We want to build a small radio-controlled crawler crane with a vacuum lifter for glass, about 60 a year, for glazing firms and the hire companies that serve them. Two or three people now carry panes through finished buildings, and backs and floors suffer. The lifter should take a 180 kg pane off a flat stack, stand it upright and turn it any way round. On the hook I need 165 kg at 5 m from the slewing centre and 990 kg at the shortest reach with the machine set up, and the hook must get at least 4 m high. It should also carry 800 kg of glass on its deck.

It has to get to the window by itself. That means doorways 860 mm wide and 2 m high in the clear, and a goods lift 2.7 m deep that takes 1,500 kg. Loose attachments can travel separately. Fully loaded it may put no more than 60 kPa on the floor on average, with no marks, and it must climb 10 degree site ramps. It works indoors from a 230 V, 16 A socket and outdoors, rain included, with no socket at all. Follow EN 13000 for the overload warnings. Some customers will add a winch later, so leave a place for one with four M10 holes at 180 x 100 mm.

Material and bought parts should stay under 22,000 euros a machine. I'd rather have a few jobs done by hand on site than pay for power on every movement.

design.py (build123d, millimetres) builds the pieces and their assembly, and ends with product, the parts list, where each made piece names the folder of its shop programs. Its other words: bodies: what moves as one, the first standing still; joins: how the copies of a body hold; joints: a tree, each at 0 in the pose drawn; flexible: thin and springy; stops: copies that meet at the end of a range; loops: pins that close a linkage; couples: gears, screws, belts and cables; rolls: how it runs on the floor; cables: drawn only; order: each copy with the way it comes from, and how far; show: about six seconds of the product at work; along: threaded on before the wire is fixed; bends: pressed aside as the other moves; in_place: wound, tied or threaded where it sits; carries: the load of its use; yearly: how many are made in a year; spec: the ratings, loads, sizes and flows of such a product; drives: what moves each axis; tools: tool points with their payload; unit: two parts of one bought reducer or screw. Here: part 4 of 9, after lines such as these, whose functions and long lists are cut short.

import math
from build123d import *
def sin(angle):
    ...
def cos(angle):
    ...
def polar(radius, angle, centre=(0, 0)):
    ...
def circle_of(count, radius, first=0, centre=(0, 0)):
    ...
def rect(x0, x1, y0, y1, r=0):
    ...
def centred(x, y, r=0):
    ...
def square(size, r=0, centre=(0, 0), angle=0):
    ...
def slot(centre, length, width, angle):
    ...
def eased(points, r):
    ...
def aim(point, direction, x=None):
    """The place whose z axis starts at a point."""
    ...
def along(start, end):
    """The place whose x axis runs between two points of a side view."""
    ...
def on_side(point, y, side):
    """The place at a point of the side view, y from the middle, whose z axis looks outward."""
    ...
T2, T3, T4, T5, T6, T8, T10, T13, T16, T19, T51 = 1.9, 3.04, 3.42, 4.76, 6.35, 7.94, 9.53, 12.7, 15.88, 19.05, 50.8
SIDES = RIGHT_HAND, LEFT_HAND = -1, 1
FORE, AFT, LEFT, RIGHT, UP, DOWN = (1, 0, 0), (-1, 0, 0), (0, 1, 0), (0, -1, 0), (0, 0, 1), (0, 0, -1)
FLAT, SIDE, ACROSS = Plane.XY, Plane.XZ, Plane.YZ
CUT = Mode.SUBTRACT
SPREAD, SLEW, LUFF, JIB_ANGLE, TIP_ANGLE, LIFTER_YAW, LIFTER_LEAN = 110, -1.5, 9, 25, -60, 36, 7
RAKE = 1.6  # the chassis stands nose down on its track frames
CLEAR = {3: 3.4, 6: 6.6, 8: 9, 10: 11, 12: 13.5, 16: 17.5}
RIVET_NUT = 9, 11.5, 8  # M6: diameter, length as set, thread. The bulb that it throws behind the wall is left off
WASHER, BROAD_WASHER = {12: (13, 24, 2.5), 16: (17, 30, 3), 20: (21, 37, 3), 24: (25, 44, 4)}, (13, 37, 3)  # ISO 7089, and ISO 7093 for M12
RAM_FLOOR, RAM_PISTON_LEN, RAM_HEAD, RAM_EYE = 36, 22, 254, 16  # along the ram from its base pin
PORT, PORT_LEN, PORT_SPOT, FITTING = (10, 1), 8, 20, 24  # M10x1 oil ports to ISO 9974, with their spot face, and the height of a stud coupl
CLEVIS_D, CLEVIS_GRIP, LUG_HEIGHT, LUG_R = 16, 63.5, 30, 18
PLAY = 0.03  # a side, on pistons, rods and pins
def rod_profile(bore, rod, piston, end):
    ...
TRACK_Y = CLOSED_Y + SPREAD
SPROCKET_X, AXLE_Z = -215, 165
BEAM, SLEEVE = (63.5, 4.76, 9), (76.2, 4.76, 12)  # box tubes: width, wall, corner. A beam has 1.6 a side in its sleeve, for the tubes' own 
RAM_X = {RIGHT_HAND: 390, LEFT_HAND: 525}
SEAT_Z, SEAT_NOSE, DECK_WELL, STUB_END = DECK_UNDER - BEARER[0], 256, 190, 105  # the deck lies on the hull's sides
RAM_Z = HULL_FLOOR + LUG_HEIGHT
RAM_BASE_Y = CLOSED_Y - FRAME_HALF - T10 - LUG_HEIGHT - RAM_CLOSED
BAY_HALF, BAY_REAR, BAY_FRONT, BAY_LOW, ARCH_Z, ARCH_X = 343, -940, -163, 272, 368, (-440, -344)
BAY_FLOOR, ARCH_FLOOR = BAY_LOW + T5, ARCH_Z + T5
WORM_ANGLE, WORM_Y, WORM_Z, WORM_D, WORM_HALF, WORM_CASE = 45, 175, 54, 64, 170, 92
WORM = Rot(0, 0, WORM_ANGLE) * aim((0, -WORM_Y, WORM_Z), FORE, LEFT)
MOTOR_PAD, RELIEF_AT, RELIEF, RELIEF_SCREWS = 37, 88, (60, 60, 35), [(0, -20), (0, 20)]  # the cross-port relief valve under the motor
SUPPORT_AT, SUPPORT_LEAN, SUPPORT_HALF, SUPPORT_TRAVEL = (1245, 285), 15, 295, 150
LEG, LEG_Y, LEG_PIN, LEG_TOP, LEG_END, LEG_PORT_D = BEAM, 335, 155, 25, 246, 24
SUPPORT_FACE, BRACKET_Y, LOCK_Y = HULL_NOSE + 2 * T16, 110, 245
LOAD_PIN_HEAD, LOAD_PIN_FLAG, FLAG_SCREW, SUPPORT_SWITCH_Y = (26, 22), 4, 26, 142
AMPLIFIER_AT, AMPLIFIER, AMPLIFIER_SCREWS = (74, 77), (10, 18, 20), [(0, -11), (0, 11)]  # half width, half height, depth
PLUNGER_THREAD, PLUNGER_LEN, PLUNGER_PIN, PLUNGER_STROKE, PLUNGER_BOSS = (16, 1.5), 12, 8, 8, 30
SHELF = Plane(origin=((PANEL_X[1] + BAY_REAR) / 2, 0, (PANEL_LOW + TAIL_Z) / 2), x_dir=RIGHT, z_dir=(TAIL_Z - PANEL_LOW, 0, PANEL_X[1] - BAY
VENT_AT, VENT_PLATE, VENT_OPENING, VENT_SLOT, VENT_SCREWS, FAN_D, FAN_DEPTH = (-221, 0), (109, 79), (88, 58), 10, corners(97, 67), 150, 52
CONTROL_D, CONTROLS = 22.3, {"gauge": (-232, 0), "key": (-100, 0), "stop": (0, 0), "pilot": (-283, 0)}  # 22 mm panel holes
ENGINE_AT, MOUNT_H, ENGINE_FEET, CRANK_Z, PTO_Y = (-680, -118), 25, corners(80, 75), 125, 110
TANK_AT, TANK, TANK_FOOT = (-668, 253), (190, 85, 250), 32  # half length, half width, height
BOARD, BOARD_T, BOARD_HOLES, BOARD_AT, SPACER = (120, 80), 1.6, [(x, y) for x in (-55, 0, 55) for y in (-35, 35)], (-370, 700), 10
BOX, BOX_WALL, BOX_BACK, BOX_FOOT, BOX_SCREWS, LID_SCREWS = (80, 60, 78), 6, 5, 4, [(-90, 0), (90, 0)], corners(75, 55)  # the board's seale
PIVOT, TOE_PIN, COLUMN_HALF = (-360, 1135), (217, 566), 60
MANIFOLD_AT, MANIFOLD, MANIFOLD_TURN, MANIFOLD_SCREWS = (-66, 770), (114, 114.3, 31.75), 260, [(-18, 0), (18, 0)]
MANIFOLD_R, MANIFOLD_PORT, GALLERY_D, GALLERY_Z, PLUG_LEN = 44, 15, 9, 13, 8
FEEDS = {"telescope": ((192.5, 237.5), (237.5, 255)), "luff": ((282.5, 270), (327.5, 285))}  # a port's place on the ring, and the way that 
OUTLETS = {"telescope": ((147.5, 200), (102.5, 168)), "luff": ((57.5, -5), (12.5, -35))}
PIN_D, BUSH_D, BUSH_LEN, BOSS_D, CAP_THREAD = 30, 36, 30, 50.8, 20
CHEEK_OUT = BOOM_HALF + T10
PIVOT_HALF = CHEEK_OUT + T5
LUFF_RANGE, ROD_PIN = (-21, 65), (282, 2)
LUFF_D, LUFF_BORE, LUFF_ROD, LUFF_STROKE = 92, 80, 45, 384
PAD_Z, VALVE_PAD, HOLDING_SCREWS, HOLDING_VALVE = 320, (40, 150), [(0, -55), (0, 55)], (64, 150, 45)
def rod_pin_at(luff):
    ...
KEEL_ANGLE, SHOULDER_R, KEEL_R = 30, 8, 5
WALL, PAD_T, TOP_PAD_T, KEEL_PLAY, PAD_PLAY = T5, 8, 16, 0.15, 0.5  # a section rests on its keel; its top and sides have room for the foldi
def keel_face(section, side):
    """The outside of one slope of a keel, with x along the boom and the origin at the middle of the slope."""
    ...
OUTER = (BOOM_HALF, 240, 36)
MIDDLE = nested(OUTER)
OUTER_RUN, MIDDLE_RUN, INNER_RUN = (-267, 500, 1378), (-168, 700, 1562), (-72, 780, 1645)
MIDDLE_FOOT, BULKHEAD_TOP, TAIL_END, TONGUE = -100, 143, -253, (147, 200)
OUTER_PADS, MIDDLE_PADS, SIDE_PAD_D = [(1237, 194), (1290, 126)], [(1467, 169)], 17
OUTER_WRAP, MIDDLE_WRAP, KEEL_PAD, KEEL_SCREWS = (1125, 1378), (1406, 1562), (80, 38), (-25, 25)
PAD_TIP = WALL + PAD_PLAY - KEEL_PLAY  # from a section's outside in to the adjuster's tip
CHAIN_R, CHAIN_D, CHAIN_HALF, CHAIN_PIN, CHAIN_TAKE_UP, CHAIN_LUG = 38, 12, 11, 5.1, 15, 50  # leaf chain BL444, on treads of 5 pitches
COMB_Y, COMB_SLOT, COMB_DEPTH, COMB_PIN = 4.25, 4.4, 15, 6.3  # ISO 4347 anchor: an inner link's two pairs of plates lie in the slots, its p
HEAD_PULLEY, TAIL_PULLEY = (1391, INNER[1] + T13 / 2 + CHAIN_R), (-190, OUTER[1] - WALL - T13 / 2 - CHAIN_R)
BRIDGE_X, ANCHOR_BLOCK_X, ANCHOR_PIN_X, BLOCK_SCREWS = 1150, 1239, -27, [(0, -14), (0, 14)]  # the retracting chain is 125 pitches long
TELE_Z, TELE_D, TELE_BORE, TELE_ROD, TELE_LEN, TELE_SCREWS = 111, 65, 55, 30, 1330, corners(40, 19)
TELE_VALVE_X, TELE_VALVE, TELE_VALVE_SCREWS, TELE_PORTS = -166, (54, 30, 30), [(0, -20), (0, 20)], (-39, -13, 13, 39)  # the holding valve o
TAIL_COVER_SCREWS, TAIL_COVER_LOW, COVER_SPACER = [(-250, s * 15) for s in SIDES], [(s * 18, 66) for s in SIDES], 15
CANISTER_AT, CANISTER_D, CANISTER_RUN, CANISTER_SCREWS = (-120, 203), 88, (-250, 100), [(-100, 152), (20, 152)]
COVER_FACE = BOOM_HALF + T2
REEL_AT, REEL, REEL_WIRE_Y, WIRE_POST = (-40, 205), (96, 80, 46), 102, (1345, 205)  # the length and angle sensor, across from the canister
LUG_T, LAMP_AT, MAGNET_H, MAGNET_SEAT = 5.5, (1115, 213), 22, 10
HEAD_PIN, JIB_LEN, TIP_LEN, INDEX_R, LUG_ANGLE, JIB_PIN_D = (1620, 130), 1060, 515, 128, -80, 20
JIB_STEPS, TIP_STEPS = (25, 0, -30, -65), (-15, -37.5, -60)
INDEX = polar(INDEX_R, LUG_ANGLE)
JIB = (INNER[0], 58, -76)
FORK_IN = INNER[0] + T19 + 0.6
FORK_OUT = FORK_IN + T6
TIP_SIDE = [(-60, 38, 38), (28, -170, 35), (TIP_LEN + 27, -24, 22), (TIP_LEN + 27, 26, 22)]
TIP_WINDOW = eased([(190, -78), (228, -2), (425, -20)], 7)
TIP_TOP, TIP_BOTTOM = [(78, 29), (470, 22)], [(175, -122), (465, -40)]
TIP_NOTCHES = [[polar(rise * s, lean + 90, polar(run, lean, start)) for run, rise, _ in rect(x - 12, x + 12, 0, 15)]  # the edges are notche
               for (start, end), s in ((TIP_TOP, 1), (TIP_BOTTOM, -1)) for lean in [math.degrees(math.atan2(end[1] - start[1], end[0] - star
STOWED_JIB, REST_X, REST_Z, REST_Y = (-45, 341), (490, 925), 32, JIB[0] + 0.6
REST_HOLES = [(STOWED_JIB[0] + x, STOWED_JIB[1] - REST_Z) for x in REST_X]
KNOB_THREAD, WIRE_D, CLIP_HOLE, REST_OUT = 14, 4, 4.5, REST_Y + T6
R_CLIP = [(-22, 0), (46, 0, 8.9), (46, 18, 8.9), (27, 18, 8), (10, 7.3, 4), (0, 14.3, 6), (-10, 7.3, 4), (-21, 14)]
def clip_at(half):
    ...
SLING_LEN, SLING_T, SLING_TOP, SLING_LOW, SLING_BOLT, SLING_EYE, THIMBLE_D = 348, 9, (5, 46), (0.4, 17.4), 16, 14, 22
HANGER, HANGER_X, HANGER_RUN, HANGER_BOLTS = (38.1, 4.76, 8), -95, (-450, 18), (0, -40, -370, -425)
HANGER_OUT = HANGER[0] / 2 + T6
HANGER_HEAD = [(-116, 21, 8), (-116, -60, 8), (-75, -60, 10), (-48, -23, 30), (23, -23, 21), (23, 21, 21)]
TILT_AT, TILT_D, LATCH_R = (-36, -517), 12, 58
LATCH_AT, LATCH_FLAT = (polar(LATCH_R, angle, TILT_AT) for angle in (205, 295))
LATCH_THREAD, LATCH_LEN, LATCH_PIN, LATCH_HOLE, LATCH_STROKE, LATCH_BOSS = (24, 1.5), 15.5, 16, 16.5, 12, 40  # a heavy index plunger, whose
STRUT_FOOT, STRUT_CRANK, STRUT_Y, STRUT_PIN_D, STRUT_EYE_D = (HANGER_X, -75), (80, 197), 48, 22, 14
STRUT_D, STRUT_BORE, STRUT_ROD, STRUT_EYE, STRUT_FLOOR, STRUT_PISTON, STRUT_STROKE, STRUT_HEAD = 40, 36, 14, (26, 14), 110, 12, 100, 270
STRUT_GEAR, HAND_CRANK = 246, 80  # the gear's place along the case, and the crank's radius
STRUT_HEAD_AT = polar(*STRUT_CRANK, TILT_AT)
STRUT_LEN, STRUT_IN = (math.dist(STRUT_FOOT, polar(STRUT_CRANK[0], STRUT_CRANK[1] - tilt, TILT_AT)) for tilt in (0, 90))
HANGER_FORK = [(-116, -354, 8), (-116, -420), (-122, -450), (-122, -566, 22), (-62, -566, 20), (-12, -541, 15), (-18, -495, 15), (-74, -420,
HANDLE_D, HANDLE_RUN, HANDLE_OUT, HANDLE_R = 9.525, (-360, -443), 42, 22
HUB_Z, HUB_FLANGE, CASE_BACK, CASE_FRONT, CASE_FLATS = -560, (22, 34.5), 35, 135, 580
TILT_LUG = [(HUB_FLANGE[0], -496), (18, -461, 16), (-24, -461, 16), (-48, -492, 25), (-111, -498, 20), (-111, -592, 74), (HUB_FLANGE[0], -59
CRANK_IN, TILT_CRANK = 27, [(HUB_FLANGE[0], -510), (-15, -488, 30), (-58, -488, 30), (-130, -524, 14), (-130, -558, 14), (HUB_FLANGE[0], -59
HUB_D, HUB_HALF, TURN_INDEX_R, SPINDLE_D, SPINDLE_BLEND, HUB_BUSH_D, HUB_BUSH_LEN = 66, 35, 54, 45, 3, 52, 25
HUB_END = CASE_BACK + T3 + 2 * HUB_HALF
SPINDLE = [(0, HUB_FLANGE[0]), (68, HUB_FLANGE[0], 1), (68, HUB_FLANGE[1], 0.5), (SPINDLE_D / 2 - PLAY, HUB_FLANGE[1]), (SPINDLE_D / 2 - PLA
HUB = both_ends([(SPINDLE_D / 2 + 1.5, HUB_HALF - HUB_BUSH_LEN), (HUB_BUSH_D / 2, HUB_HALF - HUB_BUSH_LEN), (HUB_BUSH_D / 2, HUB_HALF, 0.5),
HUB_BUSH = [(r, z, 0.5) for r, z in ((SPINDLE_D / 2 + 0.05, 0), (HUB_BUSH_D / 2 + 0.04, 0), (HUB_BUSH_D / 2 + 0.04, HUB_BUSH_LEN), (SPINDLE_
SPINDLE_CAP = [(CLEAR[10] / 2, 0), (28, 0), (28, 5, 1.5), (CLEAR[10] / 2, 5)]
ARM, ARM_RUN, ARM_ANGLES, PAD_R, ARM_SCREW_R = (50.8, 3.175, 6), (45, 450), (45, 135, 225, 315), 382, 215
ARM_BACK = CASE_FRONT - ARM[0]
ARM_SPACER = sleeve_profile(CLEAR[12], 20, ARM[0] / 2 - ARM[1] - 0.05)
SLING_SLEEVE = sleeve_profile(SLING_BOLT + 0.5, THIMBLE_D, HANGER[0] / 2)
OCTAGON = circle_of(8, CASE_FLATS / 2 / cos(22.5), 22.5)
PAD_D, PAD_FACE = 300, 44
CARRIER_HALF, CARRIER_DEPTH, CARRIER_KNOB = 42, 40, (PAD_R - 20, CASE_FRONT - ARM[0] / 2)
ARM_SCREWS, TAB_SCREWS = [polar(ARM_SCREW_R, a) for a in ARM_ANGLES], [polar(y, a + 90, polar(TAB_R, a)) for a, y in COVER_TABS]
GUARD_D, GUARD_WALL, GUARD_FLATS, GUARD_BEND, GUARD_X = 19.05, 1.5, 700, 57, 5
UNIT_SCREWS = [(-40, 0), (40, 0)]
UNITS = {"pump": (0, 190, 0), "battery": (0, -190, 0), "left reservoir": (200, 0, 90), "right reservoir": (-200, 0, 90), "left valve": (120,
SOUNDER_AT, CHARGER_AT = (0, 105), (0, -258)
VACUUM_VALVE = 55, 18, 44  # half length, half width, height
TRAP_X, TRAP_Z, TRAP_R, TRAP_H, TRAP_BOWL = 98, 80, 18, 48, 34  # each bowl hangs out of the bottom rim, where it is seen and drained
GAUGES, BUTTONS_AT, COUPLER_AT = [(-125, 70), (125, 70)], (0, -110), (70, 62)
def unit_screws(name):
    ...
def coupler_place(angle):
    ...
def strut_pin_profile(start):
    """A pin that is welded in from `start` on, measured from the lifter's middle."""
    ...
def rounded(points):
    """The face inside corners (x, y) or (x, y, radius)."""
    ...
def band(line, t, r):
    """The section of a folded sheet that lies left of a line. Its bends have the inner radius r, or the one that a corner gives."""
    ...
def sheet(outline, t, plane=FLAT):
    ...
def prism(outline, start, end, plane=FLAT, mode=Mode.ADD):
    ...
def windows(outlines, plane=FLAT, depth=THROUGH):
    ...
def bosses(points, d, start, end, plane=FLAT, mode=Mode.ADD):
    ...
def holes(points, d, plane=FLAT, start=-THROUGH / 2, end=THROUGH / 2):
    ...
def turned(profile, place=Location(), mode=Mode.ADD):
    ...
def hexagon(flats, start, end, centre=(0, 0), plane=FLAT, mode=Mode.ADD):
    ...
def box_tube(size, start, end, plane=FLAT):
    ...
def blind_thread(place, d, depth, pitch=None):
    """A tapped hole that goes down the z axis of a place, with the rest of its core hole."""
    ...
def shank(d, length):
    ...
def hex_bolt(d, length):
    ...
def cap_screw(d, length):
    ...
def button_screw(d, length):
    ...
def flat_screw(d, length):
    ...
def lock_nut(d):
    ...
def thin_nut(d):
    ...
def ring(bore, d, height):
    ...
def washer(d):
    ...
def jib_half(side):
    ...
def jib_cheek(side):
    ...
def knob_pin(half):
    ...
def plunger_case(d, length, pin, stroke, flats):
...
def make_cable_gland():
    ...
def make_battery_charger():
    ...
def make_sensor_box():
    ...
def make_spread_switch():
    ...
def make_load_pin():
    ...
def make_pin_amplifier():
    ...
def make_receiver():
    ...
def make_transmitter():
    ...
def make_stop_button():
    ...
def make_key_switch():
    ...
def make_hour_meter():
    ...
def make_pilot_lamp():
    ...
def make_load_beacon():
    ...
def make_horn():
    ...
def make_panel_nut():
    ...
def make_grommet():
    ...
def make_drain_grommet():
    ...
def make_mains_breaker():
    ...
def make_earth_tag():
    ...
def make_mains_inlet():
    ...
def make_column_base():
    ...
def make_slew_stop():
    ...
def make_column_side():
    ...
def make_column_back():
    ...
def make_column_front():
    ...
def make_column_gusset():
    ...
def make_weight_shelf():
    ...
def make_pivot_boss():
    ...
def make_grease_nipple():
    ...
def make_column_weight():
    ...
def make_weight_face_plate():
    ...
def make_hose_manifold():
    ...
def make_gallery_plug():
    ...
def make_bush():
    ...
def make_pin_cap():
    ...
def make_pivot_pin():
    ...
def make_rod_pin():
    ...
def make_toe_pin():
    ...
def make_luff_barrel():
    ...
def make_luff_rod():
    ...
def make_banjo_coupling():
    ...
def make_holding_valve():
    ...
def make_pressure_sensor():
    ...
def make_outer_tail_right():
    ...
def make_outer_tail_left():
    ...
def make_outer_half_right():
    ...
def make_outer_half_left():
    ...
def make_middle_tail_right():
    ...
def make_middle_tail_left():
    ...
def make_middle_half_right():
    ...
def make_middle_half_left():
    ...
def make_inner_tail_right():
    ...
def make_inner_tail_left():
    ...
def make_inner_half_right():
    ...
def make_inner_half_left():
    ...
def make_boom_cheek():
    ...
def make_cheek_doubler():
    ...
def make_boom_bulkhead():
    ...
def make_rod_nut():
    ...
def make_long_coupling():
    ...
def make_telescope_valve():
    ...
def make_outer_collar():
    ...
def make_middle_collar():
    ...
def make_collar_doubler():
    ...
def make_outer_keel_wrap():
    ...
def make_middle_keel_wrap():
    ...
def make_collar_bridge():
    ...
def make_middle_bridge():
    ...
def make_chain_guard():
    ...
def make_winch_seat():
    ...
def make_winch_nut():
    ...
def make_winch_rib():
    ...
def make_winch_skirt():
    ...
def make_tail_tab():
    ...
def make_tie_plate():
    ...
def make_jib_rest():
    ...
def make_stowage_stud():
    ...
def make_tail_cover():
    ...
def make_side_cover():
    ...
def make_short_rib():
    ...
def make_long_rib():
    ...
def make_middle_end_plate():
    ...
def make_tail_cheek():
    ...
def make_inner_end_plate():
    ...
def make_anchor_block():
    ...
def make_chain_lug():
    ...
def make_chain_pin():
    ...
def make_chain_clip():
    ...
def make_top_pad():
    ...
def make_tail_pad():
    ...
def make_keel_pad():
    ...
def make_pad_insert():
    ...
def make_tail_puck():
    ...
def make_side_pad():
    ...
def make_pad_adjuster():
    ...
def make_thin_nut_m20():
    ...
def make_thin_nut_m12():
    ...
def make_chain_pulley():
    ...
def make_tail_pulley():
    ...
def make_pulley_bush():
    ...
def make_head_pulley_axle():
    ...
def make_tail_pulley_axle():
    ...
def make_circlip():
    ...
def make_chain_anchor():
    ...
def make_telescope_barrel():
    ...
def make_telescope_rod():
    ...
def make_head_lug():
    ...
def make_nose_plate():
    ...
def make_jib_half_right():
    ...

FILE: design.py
def make_jib_half_left():
    return jib_half(LEFT_HAND)


def make_jib_cheek_right():
    return jib_cheek(RIGHT_HAND)


def make_jib_cheek_left():
    return jib_cheek(LEFT_HAND)


def make_jib_diaphragm():
    with BuildPart() as part:
        sheet([(-FORK_IN, -90), (FORK_IN, -90), (FORK_IN, 44), (JIB[0], JIB[1], 6), (-JIB[0], JIB[1], 6), (-FORK_IN, 44)], T6, ACROSS)
        holes([(0, -45)], 12, ACROSS)  # drain
    return part.part


def make_tip_side():
    with BuildPart() as part:
        sheet(TIP_SIDE, T6, SIDE)
        windows([TIP_WINDOW, *TIP_NOTCHES], SIDE)
        holes([(0, 0), (TIP_LEN, 0)] + [polar(INDEX_R, LUG_ANGLE - a) for a in TIP_STEPS], JIB_PIN_D, SIDE)
    return part.part


def make_tip_top():
    with BuildPart() as part:
        length = math.dist(*TIP_TOP)
        sheet(rect(0, length, -FORK_IN, FORK_IN), T5)
        holes([(length, 0)], 80)
    return part.part


def make_tip_bottom():
    with BuildPart() as part:
        sheet(rect(0, math.dist(*TIP_BOTTOM), -FORK_IN, FORK_IN), T5)
    return part.part


def make_jib_pin():
    return knob_pin(FORK_OUT)


def make_stowage_pin():
    return knob_pin(REST_OUT)


def make_knob():
    with BuildPart() as part:
        turned([(0, -11), (4, -11), (4, 0), (10, 0), (10, 12), (21, 17), (22.5, 22), (20, 28), (11, 32), (0, 33)])
    return part.part


def make_r_clip():
    with BuildPart() as part:
        wire = Wire(rounded(R_CLIP).edges()[:-1])
        sweep(Plane(origin=wire @ 0, z_dir=wire % 0) * Face(Wire.make_circle(WIRE_D / 2)), wire)
    return part.part


def make_manual_canister():
    with BuildPart() as part:
        (start, end), r = CANISTER_RUN, CANISTER_D / 2
        turned([(0, start), (r - 6, start, 3), (r - 6, start + 70), (r + 2, start + 70), (r + 2, start + 95), (r, start + 95), (r, end, 8), (0, end)], aim((0, *CANISTER_AT), FORE))
        for x, z in CANISTER_SCREWS:
            prism(rect(x - 11, x + 11, z - 9, CANISTER_AT[1] + 20, 4), COVER_FACE, COVER_FACE + LUG_T, SIDE)
            prism(rect(x - 11, x + 11, CANISTER_AT[1] - 20, CANISTER_AT[1] + 20, 4), COVER_FACE, COVER_FACE + 12, SIDE)
        holes(CANISTER_SCREWS, CLEAR[6], SIDE, COVER_FACE, COVER_FACE + LUG_T)
    return part.part


def make_boom_sensor():
    with BuildPart() as part:
        (x, z), (length, height, depth), ((rear, low), (front, _)) = REEL_AT, REEL, CANISTER_SCREWS
        prism(rect(rear - 11, front + 11, low - 9, z + 20, 4), -COVER_FACE - LUG_T, -COVER_FACE, SIDE)
        prism(rect(x - length / 2, x + length / 2, z - height / 2, z + height / 2, 14), -COVER_FACE - depth, -COVER_FACE, SIDE)
        bosses([(REEL_WIRE_Y, z)], 14, x - length / 2 - 14, x + length / 2 + 14, ACROSS)  # the plug and the wire's outlet
        holes(CANISTER_SCREWS, CLEAR[6], SIDE)
    return part.part


def make_wire_post():
    with BuildPart() as part:
        hexagon(10, 0, 40)
        shank(6, 7)
    return part.part


def make_cover_spacer():
    with BuildPart() as part:
        hexagon(10, 0, COVER_SPACER)
        shank(6, 10)
        holes([(0, 0)], 6, FLAT, COVER_SPACER - 9, COVER_SPACER)
    return part.part


def make_lamp_magnet():
    with BuildPart() as part:
        turned([(7.5, 0), (62, 0), (62, 10, 3), (30, MAGNET_H), (CLEAR[8] / 2, MAGNET_H), (CLEAR[8] / 2, MAGNET_SEAT), (7.5, MAGNET_SEAT)])
    return part.part


def make_work_lamp():
    with BuildPart() as part:
        turned([(0, MAGNET_H + 18), (4, MAGNET_H + 18), (4, MAGNET_H), (14, MAGNET_H), (14, 60), (0, 60)])
        head = Plane(origin=(10, 0, 78), x_dir=(cos(40), 0, -sin(40)), z_dir=(sin(40), 0, cos(40)))
        prism(square(112, 24), -28, 28, head)
        prism(square(78, 10), 24, 28, head, CUT)
        bosses([(18 * i, 18 * j) for i in (-1.5, -0.5, 0.5, 1.5) for j in (-1.5, -0.5, 0.5, 1.5)], 12, 24, 27, head)
    return part.part


def make_sling():
    with BuildPart() as part:
        top, low = Location(), Pos(0, 0, SLING_EYE - THIMBLE_D / 2 - SLING_LEN) * Rot(0, 0, LIFTER_YAW)
        eyes = (top, JIB_PIN_D / 2, SLING_TOP), (low * Pos(0, 0, 40), SLING_EYE, SLING_LOW), (low, SLING_EYE, SLING_LOW)
        for (place, r, width), turn in zip(eyes[::2], SIDES):
            revolve(place * rounded(rect(r, r + SLING_T, *width)), Axis(place.position, Plane(place).y_dir * turn), 180)
        for s in SIDES:
            loft([place * rounded(rect(s * r, s * (r + SLING_T), *width)) for place, r, width in eyes], ruled=True)
    return part.part


def make_hanger_bar():
    with BuildPart() as part:
        box_tube(HANGER, *HANGER_RUN)
        holes([(0, z) for z in HANGER_BOLTS], CLEAR[10], SIDE)
        holes([(0, STRUT_FOOT[1])], STRUT_PIN_D, SIDE)
    return part.part


def make_hanger_head():
    with BuildPart() as part:
        sheet(HANGER_HEAD, T6, SIDE)
        holes([(0, 0)], SLING_BOLT + 0.5, SIDE)
        holes([(-55, 0)], 13, SIDE)
        holes([(HANGER_X, z) for z in HANGER_BOLTS[:2]], CLEAR[10], SIDE)
    return part.part


def make_hanger_fork():
    with BuildPart() as part:
        sheet(HANGER_FORK, T6, SIDE)
        holes([TILT_AT], TILT_D + 0.3, SIDE)
        holes([LATCH_AT], LATCH_THREAD[0], SIDE)
        holes([(HANGER_X, z) for z in HANGER_BOLTS[2:]], CLEAR[10], SIDE)
    return part.part


def make_tilt_lock_boss():
    return ring(LATCH_THREAD[0], LATCH_BOSS, T10)


def make_latch_body():
    return plunger_case(LATCH_THREAD[0], LATCH_LEN, LATCH_PIN, LATCH_STROKE, 27)


def make_latch_pin():
    return plunger_bolt(LATCH_LEN, LATCH_PIN, LATCH_STROKE, 44)


def make_hanger_pin():
    with BuildPart() as part:
        turned(strut_pin_profile(-HANGER[0] / 2))
    return part.part


def make_strut_pin():
    with BuildPart() as part:
        turned(strut_pin_profile(CRANK_IN))
    return part.part


def make_strut_case():
    with BuildPart() as part:
        bosses([(0, 0)], STRUT_EYE[0], -STRUT_EYE[1] / 2, STRUT_EYE[1] / 2, SIDE)
        turned([(0, 10), (6, 10), (6, 22), (STRUT_D / 2, 22, 3), (STRUT_D / 2, STRUT_HEAD, 3), (0, STRUT_HEAD)])
        bosses([(0, STRUT_GEAR)], 30, -28, -8, SIDE)  # the bevel gear, which turns the nut; gear, nut and crank are drawn as part of the case
        bosses([(0, STRUT_GEAR)], 12, -34, -28, SIDE)
        prism(rect(-9, 9, STRUT_GEAR - HAND_CRANK - 12, STRUT_GEAR + 12, 8), -42, -34, SIDE)
        bosses([(0, STRUT_GEAR - HAND_CRANK)], 20, -112, -42, SIDE)
        holes([(0, 0)], STRUT_BORE, FLAT, STRUT_FLOOR, STRUT_FLOOR + STRUT_PISTON + STRUT_STROKE)  # room for the screw's stop collar
        holes([(0, 0)], STRUT_ROD + 2 * PLAY, FLAT, STRUT_FLOOR, STRUT_HEAD)
        holes([(0, 0)], STRUT_EYE_D, SIDE)
    return part.part


def make_strut_rod():
    with BuildPart() as part:
        piston, half = STRUT_FLOOR + STRUT_STROKE - 1, STRUT_EYE[1] / 2
        turned(rod_profile(STRUT_BORE, STRUT_ROD, STRUT_PISTON, STRUT_LEN - piston - 45), Pos(0, 0, piston))
        prism(rect(-STRUT_EYE[0] / 2, STRUT_EYE[0] / 2, STRUT_LEN - 50, STRUT_LEN + STRUT_EYE[0] / 2, 10), -half, half, SIDE)  # the eye; the screw's thread is left off
        holes([(0, STRUT_LEN)], STRUT_EYE_D, SIDE)
    return part.part


def make_hanger_handle():
    with BuildPart() as part:
        with BuildLine():
            FilletPolyline(*[(x, 0, z) for x, z in ((0, HANDLE_RUN[0]), (-HANDLE_OUT, HANDLE_RUN[0]), (-HANDLE_OUT, HANDLE_RUN[1]), (0, HANDLE_RUN[1]))], radius=HANDLE_R)
        with BuildSketch(Plane(origin=(0, 0, HANDLE_RUN[0]), z_dir=AFT)):
            Circle(HANDLE_D / 2)
        sweep()
    return part.part


def make_tilt_lug():
    with BuildPart() as part:
        sheet(TILT_LUG, T10, SIDE)
        holes([TILT_AT], TILT_D + 0.3, SIDE)
        holes([LATCH_AT, LATCH_FLAT], LATCH_HOLE, SIDE)
    return part.part


def make_tilt_crank():
    with BuildPart() as part:
        sheet(TILT_CRANK, T13, SIDE)
        holes([TILT_AT], 30, SIDE)  # passes a socket to the pivot's nut
        holes([STRUT_HEAD_AT], STRUT_PIN_D, SIDE)
    return part.part


def make_lifter_spindle():
    with BuildPart() as part:
        turned(SPINDLE)
        fillet(part.edges().filter_by_position(Axis.Z, HUB_FLANGE[1] - 0.1, HUB_FLANGE[1] + 0.1).filter_by(GeomType.CIRCLE).sort_by(SortBy.RADIUS)[0], SPINDLE_BLEND)
        blind_thread(Pos(0, 0, HUB_END + 0.2), 10, CAP_THREAD)
        holes([(0, -TURN_INDEX_R)], PLUNGER_THREAD[0])
    return part.part


def make_spindle_cap():
    with BuildPart() as part:
        turned(SPINDLE_CAP)
    return part.part


def make_lifter_back():
    with BuildPart() as part:
        sheet(eased(OCTAGON, 2 * T3), T3)
        holes([(0, 0)], HUB_BUSH_D + 2)
        holes(circle_of(8, TURN_INDEX_R), PLUNGER_PIN + 0.4)
        holes([p for name in UNITS for p in unit_screws(name)], CLEAR[6])
        holes(GAUGES, PORT[0] + 0.3)
        holes([(BUTTONS_AT[0] + 40 * k, BUTTONS_AT[1]) for k in (-1, 0, 1)] + [SOUNDER_AT, CHARGER_AT], CONTROL_D)
    return part.part


def make_lifter_hub():
    with BuildPart() as part:
        turned(HUB)
    return part.part


def make_hub_bush():
    with BuildPart() as part:
        turned(HUB_BUSH)
    return part.part


def make_lifter_spider():
    with BuildPart() as part:
        sheet(square(130, 20, angle=45), T6)
        holes([(0, 0)], HUB_D + 0.3)
    return part.part


def make_lifter_arm():
    with BuildPart() as part:
        box_tube(ARM, *ARM_RUN, ACROSS)
        holes([(PAD_R, 0)], CLEAR[12])
        holes([(ARM_SCREW_R, 0)], RIVET_NUT[0], FLAT, 0, ARM[0])
        holes([(CARRIER_KNOB[0], 0)], CLEAR[8], SIDE, -ARM[0], 0)
    return part.part


def make_arm_spacer():
    with BuildPart() as part:
        turned(ARM_SPACER)
    return part.part


def make_sling_sleeve():
    with BuildPart() as part:
        turned(SLING_SLEEVE)
    return part.part


def make_pad_carrier():
    with BuildPart() as part:
        half = ARM[0] / 2 + 0.2
        prism(band([(-half, -CARRIER_DEPTH), (-half, 0), (half, 0), (half, -CARRIER_DEPTH)], T5, T5), -CARRIER_HALF, CARRIER_HALF - 20, ACROSS)
        holes([(0, 0)], CLEAR[12])
        holes([(CARRIER_KNOB[0] - PAD_R, -ARM[0] / 2)], 8, SIDE, -ARM[0], 0)
    return part.part


def make_cover_tab():
    with BuildPart() as part:
        sheet([(11, -12), (11, 12), (-11, 12, 8), (-11, -12, 8)], T6)
        holes([(0, 0)], 6)
    return part.part


def make_lifter_rim():
    with BuildPart() as part:
        rim_quarter()
        for a in ARM_ANGLES[1:3]:
            holes([(0, 0)], PORT[0] + 0.3, Plane(Rot(0, 0, -90) * coupler_place(a)), -5, 5)
    return part.part


def make_top_rim():
    with BuildPart() as part:
        rim_quarter()
    return part.part


def make_bottom_rim():
    with BuildPart() as part:
        rim_quarter()
        holes([(s * TRAP_X, TRAP_Z) for s in SIDES], CONTROL_D, SIDE)
    return part.part


def make_lifter_cover():
    with BuildPart() as part:
        sheet(eased(OCTAGON, 2 * T3), T2)
        holes(ARM_SCREWS + TAB_SCREWS, CLEAR[6])
        windows([slot((0, 10), 46, 12, 90)])
    return part.part


def make_guard_bracket():
    with BuildPart() as part:
        sheet(rect(-16, 16, GUARD_X + 3, ARM_BACK), T6, SIDE)
        holes([(0, GUARD_X)], GUARD_D + 0.2, SIDE)
        holes([(0, 42)], 10, SIDE)
    return part.part


def make_guard_rail():
    with BuildPart() as part:
        with BuildLine():
            FilletPolyline((0, GUARD_FLATS / 2), *[polar(GUARD_FLATS / 2 / cos(22.5), 67.5 - 45 * k) for k in range(4)], (0, -GUARD_FLATS / 2), radius=GUARD_BEND)
        with BuildSketch(Plane(origin=(0, GUARD_FLATS / 2, 0), z_dir=FORE)):
            Circle(GUARD_D / 2)
            Circle(GUARD_D / 2 - GUARD_WALL, mode=CUT)
        sweep()
    return part.part


def make_vacuum_pad():
    with BuildPart() as part:
        r = PAD_D / 2
        ribs = [p for k in range(5, 0, -1) for p in ((24 * k + 3, PAD_FACE - 7), (24 * k + 2, PAD_FACE - 3), (24 * k - 2, PAD_FACE - 3), (24 * k - 3, PAD_FACE - 7))]
        turned([(0, -ARM[0] - 23), (6, -ARM[0] - 23), (6, 0), (22, 0), (22, 6), (15, 6), (15, 16), (40, 21), (r - 22, 24), (r - 20, 30), (r - 10, 32), (r, PAD_FACE - 2), (r - 2, PAD_FACE), (r - 16, PAD_FACE - 7), *ribs, (0, PAD_FACE - 7)])
        with Locations((0, 0, PAD_FACE - 6)):
            with PolarLocations(72, 12):
                Box(92, 3, 4)
    return part.part


def make_vacuum_pump():
    with BuildPart() as part:
        prism(rect(-55, 55, -35, 35, 6), 0, 14)
        bosses([(0, 42)], 62, -75, 30, ACROSS)
        prism(rect(30, 75, -38, 38, 8), 10, 76)
        holes(UNIT_SCREWS, 6, FLAT, 0, 10)
    return part.part


def make_lifter_battery():
    with BuildPart() as part:
        prism(rect(-78, 78, -48, 48, 5), 0, 68)
        holes(UNIT_SCREWS, 6, FLAT, 0, 10)
    return part.part


def make_vacuum_reservoir():
    with BuildPart() as part:
        prism(rect(-55, 55, -15, 15, 4), 0, 14)
        turned([(0, -90), (37, -90, 12), (37, 90, 12), (0, 90)], aim((0, 0, 48), FORE))
        holes(UNIT_SCREWS, 6, FLAT, 0, 10)
    return part.part


def make_vacuum_valve():
    with BuildPart() as part:
        prism(centred(*VACUUM_VALVE[:2], 3), 0, VACUUM_VALVE[2])
        holes(UNIT_SCREWS, 6, FLAT, 0, 10)
    return part.part


def make_water_trap():
    with BuildPart() as part:
        turned([(0, -TRAP_BOWL), (4, -TRAP_BOWL), (4, 6 - TRAP_BOWL), (10, 6 - TRAP_BOWL, 2), (10, -14), (11, -14), (11, 0), (TRAP_R - 2, 0), (TRAP_R - 2, 26), (TRAP_R, 26), (TRAP_R, TRAP_H, 2), (0, TRAP_H)])
    return part.part


def make_vacuum_gauge():
    with BuildPart() as part:
        turned([(0, -10), (PORT[0] / 2, -10), (PORT[0] / 2, 0), (32, 0), (32, 18, 2), (28, 18), (28, 16), (0, 16)])
    return part.part


def make_lifter_button():
    with BuildPart() as part:
        turned([(0, -30), (10, -30), (10, -14), (11, -14), (11, 0), (14.5, 0), (14.5, 8, 1), (10, 8), (10, 11, 1), (0, 11)])
    return part.part


def make_lifter_sounder():
    with BuildPart() as part:
        turned([(0, -30), (10, -30), (10, -14), (11, -14), (11, 0), (14.5, 0), (14.5, 10, 2), (3, 10), (3, 6), (0, 6)])
    return part.part


def make_charging_socket():
    with BuildPart() as part:
        turned([(0, -26), (10, -26), (10, -14), (11, -14), (11, 0), (14.5, 0), (14.5, 7, 1), (0, 7)])
    return part.part


def make_thin_nut_m10x1():
    return thin_nut(10)


def make_vacuum_coupler():
    with BuildPart() as part:
        hexagon(17, 0, 7)
        turned([(0, -10), (PORT[0] / 2, -10), (PORT[0] / 2, 0), (6, 0), (6, 12), (9, 12), (9, 32, 1), (4, 32), (4, 42), (0, 42)])
    return part.part


def make_cap_screw_m8x30():
    return cap_screw(8, 30)


def make_cap_screw_m8x25():
    return cap_screw(8, 25)


def make_washer_m12():
    return washer(12)


def make_washer_m16():
    return washer(16)


def make_washer_m20():
    return washer(20)


def make_washer_m24():
    return washer(24)


def make_broad_washer():
    return ring(*BROAD_WASHER)


def make_bolt_m12x30():
    return hex_bolt(12, 30)


def make_cap_screw_m10x35():
    return cap_screw(10, 35)


def make_bolt_m8x12():
    return hex_bolt(8, 12)


def make_cap_screw_m6x35():
    return cap_screw(6, 35)


def make_cap_screw_m8x20():
    return cap_screw(8, 20)


def make_button_screw_m6x12():
    return button_screw(6, 12)


def make_cap_screw_m8x55():
    return cap_screw(8, 55)


def make_flat_screw_m6x20():
    return flat_screw(6, 20)


def make_lock_nut_m12():
    return lock_nut(12)


def make_button_screw_m6x16():
    return button_screw(6, 16)


def make_cap_screw_m10x30():
    return cap_screw(10, 30)


def make_cap_screw_m8x16():
    return cap_screw(8, 16)


def make_button_screw_m6x8():
    return button_screw(6, 8)


def make_bolt_m10x20():
    return hex_bolt(10, 20)


def make_bolt_m10x30():
    return hex_bolt(10, 30)


def make_cap_screw_m10x65():
    return cap_screw(10, 65)


def make_lock_nut_m10():
    return lock_nut(10)


def make_cap_screw_m12x70():
    return cap_screw(12, 70)


def make_button_screw_m3x6():
    return button_screw(3, 6)


def make_lock_nut_m6():
    return lock_nut(6)


def make_lock_nut_m8():
    return lock_nut(8)


def make_cap_screw_m8x180():
    return cap_screw(8, 180)


def make_bolt_m12x70():
    return hex_bolt(12, 70)


def make_cap_screw_m8x45():
    return cap_screw(8, 45)


def make_cap_screw_m8x40():
    return cap_screw(8, 40)


def make_bolt_m16x70():
    return hex_bolt(16, 70)


def make_button_screw_m3x10():
    return button_screw(3, 10)


def make_bolt_m12x25():
    return hex_bolt(12, 25)


def make_button_screw_m6x6():
    return button_screw(6, 6)


def make_cap_screw_m6x12():
    return cap_screw(6, 12)


def make_cap_screw_m16x40():
    return cap_screw(16, 40)


def make_cap_screw_m12x35():
    return cap_screw(12, 35)


def make_lock_nut_m16():
    return lock_nut(16)


def unit_place(name):
    x, y, angle = UNITS[name]
    return Pos(x, y, CASE_BACK + T3) * Rot(0, 0, angle)


# Frames. In the main ones, x runs forward, y to the machine's left and z up; the machine heads toward the product's -y
HAND = {RIGHT_HAND: "right", LEFT_HAND: "left"}
HEADING = -90
GROUND = Rot(0, 0, HEADING)
TRACK = {s: GROUND * Pos(0, s * TRACK_Y, 0) for s in SIDES}
BODY = GROUND * Pos(SPROCKET_X, 0, AXLE_Z) * Rot(0, RAKE, 0) * Pos(-SPROCKET_X, 0, -AXLE_Z)
SUPPORT = BODY * Pos(SUPPORT_AT[0], 0, SUPPORT_AT[1]) * Rot(0, -SUPPORT_LEAN, 0)
SUPPORT_LOCK = {s: SUPPORT * Pos(0, s * LOCK_Y, SLEEVE[0] / 2 + T8) for s in SIDES}
SPREAD_RAM = {s: BODY * aim((RAM_X[s], s * RAM_BASE_Y, RAM_Z), (0, s, 0), (-s, 0, 0)) for s in SIDES}
JACK = {s: SUPPORT * aim((0, s * LEG_Y, LEG_PIN), DOWN, LEFT) for s in SIDES}
RAM = [*SPREAD_RAM.values(), *JACK.values()]
LOAD_PIN = {s: JACK[s] * aim((-s * CLEVIS_GRIP / 2, 0, 0), (-s, 0, 0), UP) for s in SIDES}
AMPLIFIER_SEAT = {s: JACK[s] * aim((s * LEG[0] / 2, *AMPLIFIER_AT), (-s, 0, 0), LEFT) for s in SIDES}
SUPPORT_SWITCH = {s: SUPPORT * aim((-SLEEVE[0] / 2, s * SUPPORT_SWITCH_Y, 0), AFT) for s in SIDES}
ROD = [ram * Pos(0, 0, RAM_FLOOR + out) for ram, out in zip(RAM, (SPREAD, SPREAD, 0, 0))]
ENGINE = BODY * Pos(*ENGINE_AT, BAY_FLOOR + MOUNT_H)
PTO = aim((0, PTO_Y, CRANK_Z), LEFT, FORE)
OIL_TANK = BODY * Pos(*TANK_AT, BAY_FLOOR)
BOX_SEAT, CHARGER_SEAT = (aim((BOARD_AT[0], s * BAY_HALF, BOARD_AT[1]), (0, -s, 0), FORE) for s in (LEFT_HAND, RIGHT_HAND))
BOARD_SEAT = BOX_SEAT * Pos(0, 0, BOX_BACK)
VENT = BODY * SHELF.location * Pos(*VENT_AT, 0)
SLEW_DRIVE = BODY * Pos(0, 0, SEAT_Z)
RELIEF_SEAT = SLEW_DRIVE * WORM * aim((0, -MOTOR_PAD, WORM_HALF + RELIEF_AT), RIGHT, FORE)
ENCODER = SLEW_DRIVE * WORM * aim((0, 0, -WORM_HALF), DOWN, FORE)
COLUMN = BODY * Rot(0, 0, SLEW)
LUFFER = COLUMN * along(TOE_PIN, rod_pin_at(LUFF)) * Rot(0, 90, 0)
PIVOT_BOSS = COLUMN * on_side(PIVOT, 0, LEFT_HAND) * Rot(0, 0, 45)
MANIFOLD_SEAT = COLUMN * on_side(MANIFOLD_AT, COLUMN_HALF, RIGHT_HAND) * Rot(0, 0, MANIFOLD_TURN)
BANJOS = {port: COLUMN * on_side(polar(MANIFOLD_R, port[0], MANIFOLD_AT), COLUMN_HALF + MANIFOLD[2], RIGHT_HAND) * Rot(0, 0, port[1]) for pair in (*FEEDS.values(), *OUTLETS.values()) for port in pair}
VALVE_SEAT = aim((LUFF_D / 2 + T13, 0, PAD_Z), FORE, LEFT)
BOOM = COLUMN * Pos(PIVOT[0], 0, PIVOT[1]) * Rot(0, -LUFF, 0)
TELESCOPE = aim((MIDDLE_FOOT, 0, TELE_Z), FORE, LEFT)
TELE_VALVE_SEAT = BOOM * Pos(TELE_VALVE_X, 0, OUTER[1])
CHAIN_LUGS = [BOOM * Pos(INNER_RUN[0], 0, HEAD_PULLEY[1] - CHAIN_R), BOOM * Pos(INNER_RUN[0] - T8, 0, TAIL_PULLEY[1] - CHAIN_R) * Rot(0, 180, 0)]
ANCHOR_BLOCK = BOOM * Pos(ANCHOR_BLOCK_X, 0, TAIL_PULLEY[1] + CHAIN_R)
CHAIN_PINS = [*[place * on_side((CHAIN_LUG - COMB_PIN, 0), 0, LEFT_HAND) for place in CHAIN_LUGS], ANCHOR_BLOCK * on_side((ANCHOR_PIN_X, 0), 0, LEFT_HAND) * Rot(0, 0, 180)]
WRAP_FACE = T6 + 0.1 * cos(KEEL_ANGLE)

KEEL_PADS = [BOOM * keel_face(section, s).location * Pos(run[2] - KEEL_PAD[0] / 2 - 5, 0, -WALL) for section, run in ((MIDDLE, MIDDLE_RUN), (OUTER, OUTER_RUN)) for s in SIDES]
PULLEYS = [("head pulley", HEAD_PULLEY), ("tail pulley", TAIL_PULLEY)]
PAD_TIPS = [BOOM * on_side(p, section[0] - PAD_TIP, s) * Rot(180, 0, 0) for section, pads in ((MIDDLE, MIDDLE_PADS), (OUTER, OUTER_PADS)) for s in SIDES for p in pads]
LAMP = BOOM * on_side(LAMP_AT, CHEEK_OUT, RIGHT_HAND)
HEAD = BOOM * Pos(HEAD_PIN[0], 0, HEAD_PIN[1])
JIBS = [HEAD * Rot(0, -JIB_ANGLE, 0), BOOM * Pos(STOWED_JIB[0], 0, STOWED_JIB[1]) * Rot(180, 0, 0)]
NOSE = JIBS[0] * Pos(JIB_LEN, 0, 0)
TIP = NOSE * Rot(0, -TIP_ANGLE, 0)
SLING = Pos((TIP * Pos(TIP_LEN, 0, 0)).position) * Rot(0, 0, HEADING + SLEW)
LIFTER = SLING * Pos(0, 0, -SLING_LEN) * Rot(0, 0, LIFTER_YAW) * Rot(0, LIFTER_LEAN, 0)
CASE = LIFTER * aim((0, 0, HUB_Z), FORE, LEFT)
TURN_LOCK = aim((0, -TURN_INDEX_R, HUB_FLANGE[0]), DOWN)
TILT_LOCK = on_side(LATCH_AT, HANGER_OUT + T10, RIGHT_HAND)
STRUT = LIFTER * Pos(0, STRUT_Y, 0) * along(STRUT_FOOT, STRUT_HEAD_AT) * Rot(0, 90, 0)
# Each jib pin with the place of its head: the two at the boom's head, the two at the jib's nose, the sling's and the stowed jib's
JIB_PINS = [frame * on_side(p, FORK_OUT, RIGHT_HAND) for frame in (HEAD, NOSE) for p in ((0, 0), INDEX)] + [TIP * on_side((TIP_LEN, 0), FORK_OUT, LEFT_HAND)]
JIB_PINS += [BOOM * on_side(p, REST_OUT, RIGHT_HAND) for p in REST_HOLES]
CLIP_AT_PIN = [pin * Pos(0, 0, -clip_at(FORK_OUT)) for pin in JIB_PINS[:5]] + [pin * Pos(0, 0, -clip_at(REST_OUT)) * Rot(0, 0, 180) for pin in JIB_PINS[5:]]
MAIN_PINS = [(COLUMN * on_side(TOE_PIN, 0, RIGHT_HAND), COLUMN_HALF), (BOOM * on_side((0, 0), 0, RIGHT_HAND), PIVOT_HALF), (BOOM * on_side(ROD_PIN, 0, RIGHT_HAND), CHEEK_OUT)]

if __name__ == "__main__":
    ram_barrel = make_ram_barrel()
    ram_rod = make_ram_rod()
    ram_lug = make_ram_lug()
    foot_lug = make_foot_lug()
    clevis_pin = make_clevis_pin()
    e_clip = make_e_clip()
    port_fitting = make_port_fitting()
    track = make_track()
    frame_outer_plate = make_frame_outer_plate()
    idler_guard = make_idler_guard()
    frame_inner_plate = make_frame_inner_plate()
    drive_doubler = make_drive_doubler()
    frame_lid = make_frame_lid()
    track_skid = make_track_skid()
    frame_end = make_frame_end()
    thrust_plate = make_thrust_plate()
    fork_guide = make_fork_guide()
    track_beam = make_track_beam()
    frame_hatch = make_frame_hatch()
    roller = make_roller()
    roller_axle = make_roller_axle()
    roller_spacer = make_roller_spacer()
    idler = make_idler()
    idler_axle = make_idler_axle()
    idler_spacer = make_idler_spacer()
    bearing_inner_ring = make_bearing_inner_ring()
    bearing_outer_ring = make_bearing_outer_ring()
    fork_arm = make_fork_arm()
    fork_yoke = make_fork_yoke()
    track_adjuster = make_track_adjuster()
    travel_drive_case = make_travel_drive_case()
    travel_drive_drum = make_travel_drive_drum()
    sprocket = make_sprocket()
    hull_side = make_hull_side()
    hull_floor = make_hull_floor()
    ram_rib = make_ram_rib()
    hull_nose = make_hull_nose()
    hull_bulkhead = make_hull_bulkhead()
    track_sleeve = make_track_sleeve()
    tail_rail = make_tail_rail()
    slew_seat = make_slew_seat()
    deck_bearer = make_deck_bearer()
    bearer_stub = make_bearer_stub()
    rear_bearer = make_rear_bearer()
    rivet_nut = make_rivet_nut()
    deck = make_deck()
    deck_mat = make_deck_mat()
    slew_housing = make_slew_housing()
    slew_ring = make_slew_ring()
    slew_worm = make_slew_worm()
    slew_motor = make_slew_motor()
    slew_motor_shaft = make_slew_motor_shaft()
    slew_relief_valve = make_slew_relief_valve()
    slew_encoder = make_slew_encoder()
    support_base = make_support_base()
    support_bracket = make_support_bracket()
    support_sleeve = make_support_sleeve()
    support_collar = make_support_collar()
    support_beam = make_support_beam()
    support_leg = make_support_leg()
    leg_cap = make_leg_cap()
    leg_shield = make_leg_shield()
    support_foot = make_support_foot()
    lock_valve = make_lock_valve()
    support_lock_boss = make_support_lock_boss()
    plunger_body = make_plunger_body()
    plunger_pin = make_plunger_pin()
    bay_floor = make_bay_floor()
    edge_trim = make_edge_trim()
    bay_side = make_bay_side()
    bay_front = make_bay_front()
    tail_bar = make_tail_bar()
    bay_cover = make_bay_cover()
    bay_door = make_bay_door()
    door_frame = make_door_frame()
    door_latch = make_door_latch()
    vent_plate = make_vent_plate()
    bay_fan = make_bay_fan()
    intake_duct = make_intake_duct()
    duct_end = make_duct_end()
    intake_seal = make_intake_seal()
    heat_shield = make_heat_shield()
    transmitter_cradle = make_transmitter_cradle()
    ballast_plate = make_ballast_plate()
    ballast_face_plate = make_ballast_face_plate()
    ballast_peg = make_ballast_peg()
    engine = make_engine()
    tailpipe = make_tailpipe()
    fuel_tank = make_fuel_tank()
    fuel_hatch = make_fuel_hatch()
    hatch_bar = make_hatch_bar()
    engine_mount = make_engine_mount()
    pump_coupling = make_pump_coupling()
    bell_housing = make_bell_housing()
    gear_pump = make_gear_pump()
    tank_half = make_tank_half()
    tank_end = make_tank_end()
    tank_lid = make_tank_lid()
    mains_pump = make_mains_pump()
    return_filter = make_return_filter()
    filler_cap = make_filler_cap()
    suction_pipe = make_suction_pipe()
    valve_bank = make_valve_bank()
    battery = make_battery()
    battery_tray = make_battery_tray()
    battery_bar = make_battery_bar()
    relay_board = make_relay_board()
    board_spacer = make_board_spacer()
    relay_case = make_relay_case()
    relay_case_lid = make_relay_case_lid()
    cable_gland = make_cable_gland()
    battery_charger = make_battery_charger()
    sensor_box = make_sensor_box()
    spread_switch = make_spread_switch()
    load_pin = make_load_pin()
    pin_amplifier = make_pin_amplifier()
    receiver = make_receiver()
    transmitter = make_transmitter()
    stop_button = make_stop_button()
    key_switch = make_key_switch()
    hour_meter = make_hour_meter()
    pilot_lamp = make_pilot_lamp()
    load_beacon = make_load_beacon()
    horn = make_horn()
    panel_nut = make_panel_nut()
    grommet = make_grommet()
    drain_grommet = make_drain_grommet()
    mains_breaker = make_mains_breaker()
    earth_tag = make_earth_tag()
    mains_inlet = make_mains_inlet()
    column_base = make_column_base()
    slew_stop = make_slew_stop()
    column_side = make_column_side()
    column_back = make_column_back()
    column_front = make_column_front()
    column_gusset = make_column_gusset()
    weight_shelf = make_weight_shelf()
    pivot_boss = make_pivot_boss()
    grease_nipple = make_grease_nipple()
    column_weight = make_column_weight()
    weight_face_plate = make_weight_face_plate()
    hose_manifold = make_hose_manifold()
    gallery_plug = make_gallery_plug()
    bush = make_bush()
    pin_cap = make_pin_cap()
    pivot_pin = make_pivot_pin()
    rod_pin = make_rod_pin()
    toe_pin = make_toe_pin()
    luff_barrel = make_luff_barrel()
    luff_rod = make_luff_rod()
    banjo_coupling = make_banjo_coupling()
    holding_valve = make_holding_valve()
    pressure_sensor = make_pressure_sensor()
    outer_tail_right = make_outer_tail_right()
    outer_tail_left = make_outer_tail_left()
    outer_half_right = make_outer_half_right()
    outer_half_left = make_outer_half_left()
    middle_tail_right = make_middle_tail_right()
    middle_tail_left = make_middle_tail_left()
    middle_half_right = make_middle_half_right()
    middle_half_left = make_middle_half_left()
    inner_tail_right = make_inner_tail_right()
    inner_tail_left = make_inner_tail_left()
    inner_half_right = make_inner_half_right()
    inner_half_left = make_inner_half_left()
    boom_cheek = make_boom_cheek()
    cheek_doubler = make_cheek_doubler()
    boom_bulkhead = make_boom_bulkhead()
    rod_nut = make_rod_nut()
    long_coupling = make_long_coupling()
    telescope_valve = make_telescope_valve()
    outer_collar = make_outer_collar()
    middle_collar = make_middle_collar()
    collar_doubler = make_collar_doubler()
    outer_keel_wrap = make_outer_keel_wrap()
    middle_keel_wrap = make_middle_keel_wrap()
    collar_bridge = make_collar_bridge()
    middle_bridge = make_middle_bridge()
    chain_guard = make_chain_guard()
    winch_seat = make_winch_seat()
    winch_nut = make_winch_nut()
    winch_rib = make_winch_rib()
    winch_skirt = make_winch_skirt()
    tail_tab = make_tail_tab()
    tie_plate = make_tie_plate()
    jib_rest = make_jib_rest()
    stowage_stud = make_stowage_stud()
    tail_cover = make_tail_cover()
    side_cover = make_side_cover()
    short_rib = make_short_rib()
    long_rib = make_long_rib()
    middle_end_plate = make_middle_end_plate()
    tail_cheek = make_tail_cheek()
    inner_end_plate = make_inner_end_plate()
    anchor_block = make_anchor_block()
    chain_lug = make_chain_lug()
    chain_pin = make_chain_pin()
    chain_clip = make_chain_clip()
    top_pad = make_top_pad()
    tail_pad = make_tail_pad()
    keel_pad = make_keel_pad()
    pad_insert = make_pad_insert()
    tail_puck = make_tail_puck()
    side_pad = make_side_pad()
    pad_adjuster = make_pad_adjuster()
    thin_nut_m20 = make_thin_nut_m20()
    thin_nut_m12 = make_thin_nut_m12()
    chain_pulley = make_chain_pulley()
    tail_pulley = make_tail_pulley()
    pulley_bush = make_pulley_bush()
    head_pulley_axle = make_head_pulley_axle()
    tail_pulley_axle = make_tail_pulley_axle()
    circlip = make_circlip()
    chain_anchor = make_chain_anchor()
    telescope_barrel = make_telescope_barrel()
    telescope_rod = make_telescope_rod()
    head_lug = make_head_lug()
    nose_plate = make_nose_plate()
    jib_half_right = make_jib_half_right()
    jib_half_left = make_jib_half_left()
    jib_cheek_right = make_jib_cheek_right()
    jib_cheek_left = make_jib_cheek_left()
    jib_diaphragm = make_jib_diaphragm()
    tip_side = make_tip_side()
    tip_top = make_tip_top()
    tip_bottom = make_tip_bottom()
    jib_pin = make_jib_pin()
    stowage_pin = make_stowage_pin()
    knob = make_knob()
    r_clip = make_r_clip()
    manual_canister = make_manual_canister()
    boom_sensor = make_boom_sensor()
    wire_post = make_wire_post()
    cover_spacer = make_cover_spacer()
    lamp_magnet = make_lamp_magnet()
    work_lamp = make_work_lamp()
    sling = make_sling()
    hanger_bar = make_hanger_bar()
    hanger_head = make_hanger_head()
    hanger_fork = make_hanger_fork()
    tilt_lock_boss = make_tilt_lock_boss()
    latch_body = make_latch_body()
    latch_pin = make_latch_pin()
    hanger_pin = make_hanger_pin()
    strut_pin = make_strut_pin()
    strut_case = make_strut_case()
    strut_rod = make_strut_rod()
    hanger_handle = make_hanger_handle()
    tilt_lug = make_tilt_lug()
    tilt_crank = make_tilt_crank()
    lifter_spindle = make_lifter_spindle()
    spindle_cap = make_spindle_cap()
    lifter_back = make_lifter_back()
    lifter_hub = make_lifter_hub()
    hub_bush = make_hub_bush()
    lifter_spider = make_lifter_spider()
    lifter_arm = make_lifter_arm()
    arm_spacer = make_arm_spacer()
    sling_sleeve = make_sling_sleeve()
    pad_carrier = make_pad_carrier()
    cover_tab = make_cover_tab()
    lifter_rim = make_lifter_rim()
    top_rim = make_top_rim()
    bottom_rim = make_bottom_rim()
    lifter_cover = make_lifter_cover()
    guard_bracket = make_guard_bracket()
    guard_rail = make_guard_rail()
    vacuum_pad = make_vacuum_pad()
    vacuum_pump = make_vacuum_pump()
    lifter_battery = make_lifter_battery()
    vacuum_reservoir = make_vacuum_reservoir()
    vacuum_valve = make_vacuum_valve()
    water_trap = make_water_trap()
    vacuum_gauge = make_vacuum_gauge()
    lifter_button = make_lifter_button()
    lifter_sounder = make_lifter_sounder()
    charging_socket = make_charging_socket()
    thin_nut_m10x1 = make_thin_nut_m10x1()
    vacuum_coupler = make_vacuum_coupler()
    cap_screw_m8x30 = make_cap_screw_m8x30()
    cap_screw_m8x25 = make_cap_screw_m8x25()
    washer_m12 = make_washer_m12()
    washer_m16 = make_washer_m16()
    washer_m20 = make_washer_m20()
    washer_m24 = make_washer_m24()
    broad_washer = make_broad_washer()
    bolt_m12x30 = make_bolt_m12x30()
    cap_screw_m10x35 = make_cap_screw_m10x35()
    bolt_m8x12 = make_bolt_m8x12()
    cap_screw_m6x35 = make_cap_screw_m6x35()
    cap_screw_m8x20 = make_cap_screw_m8x20()
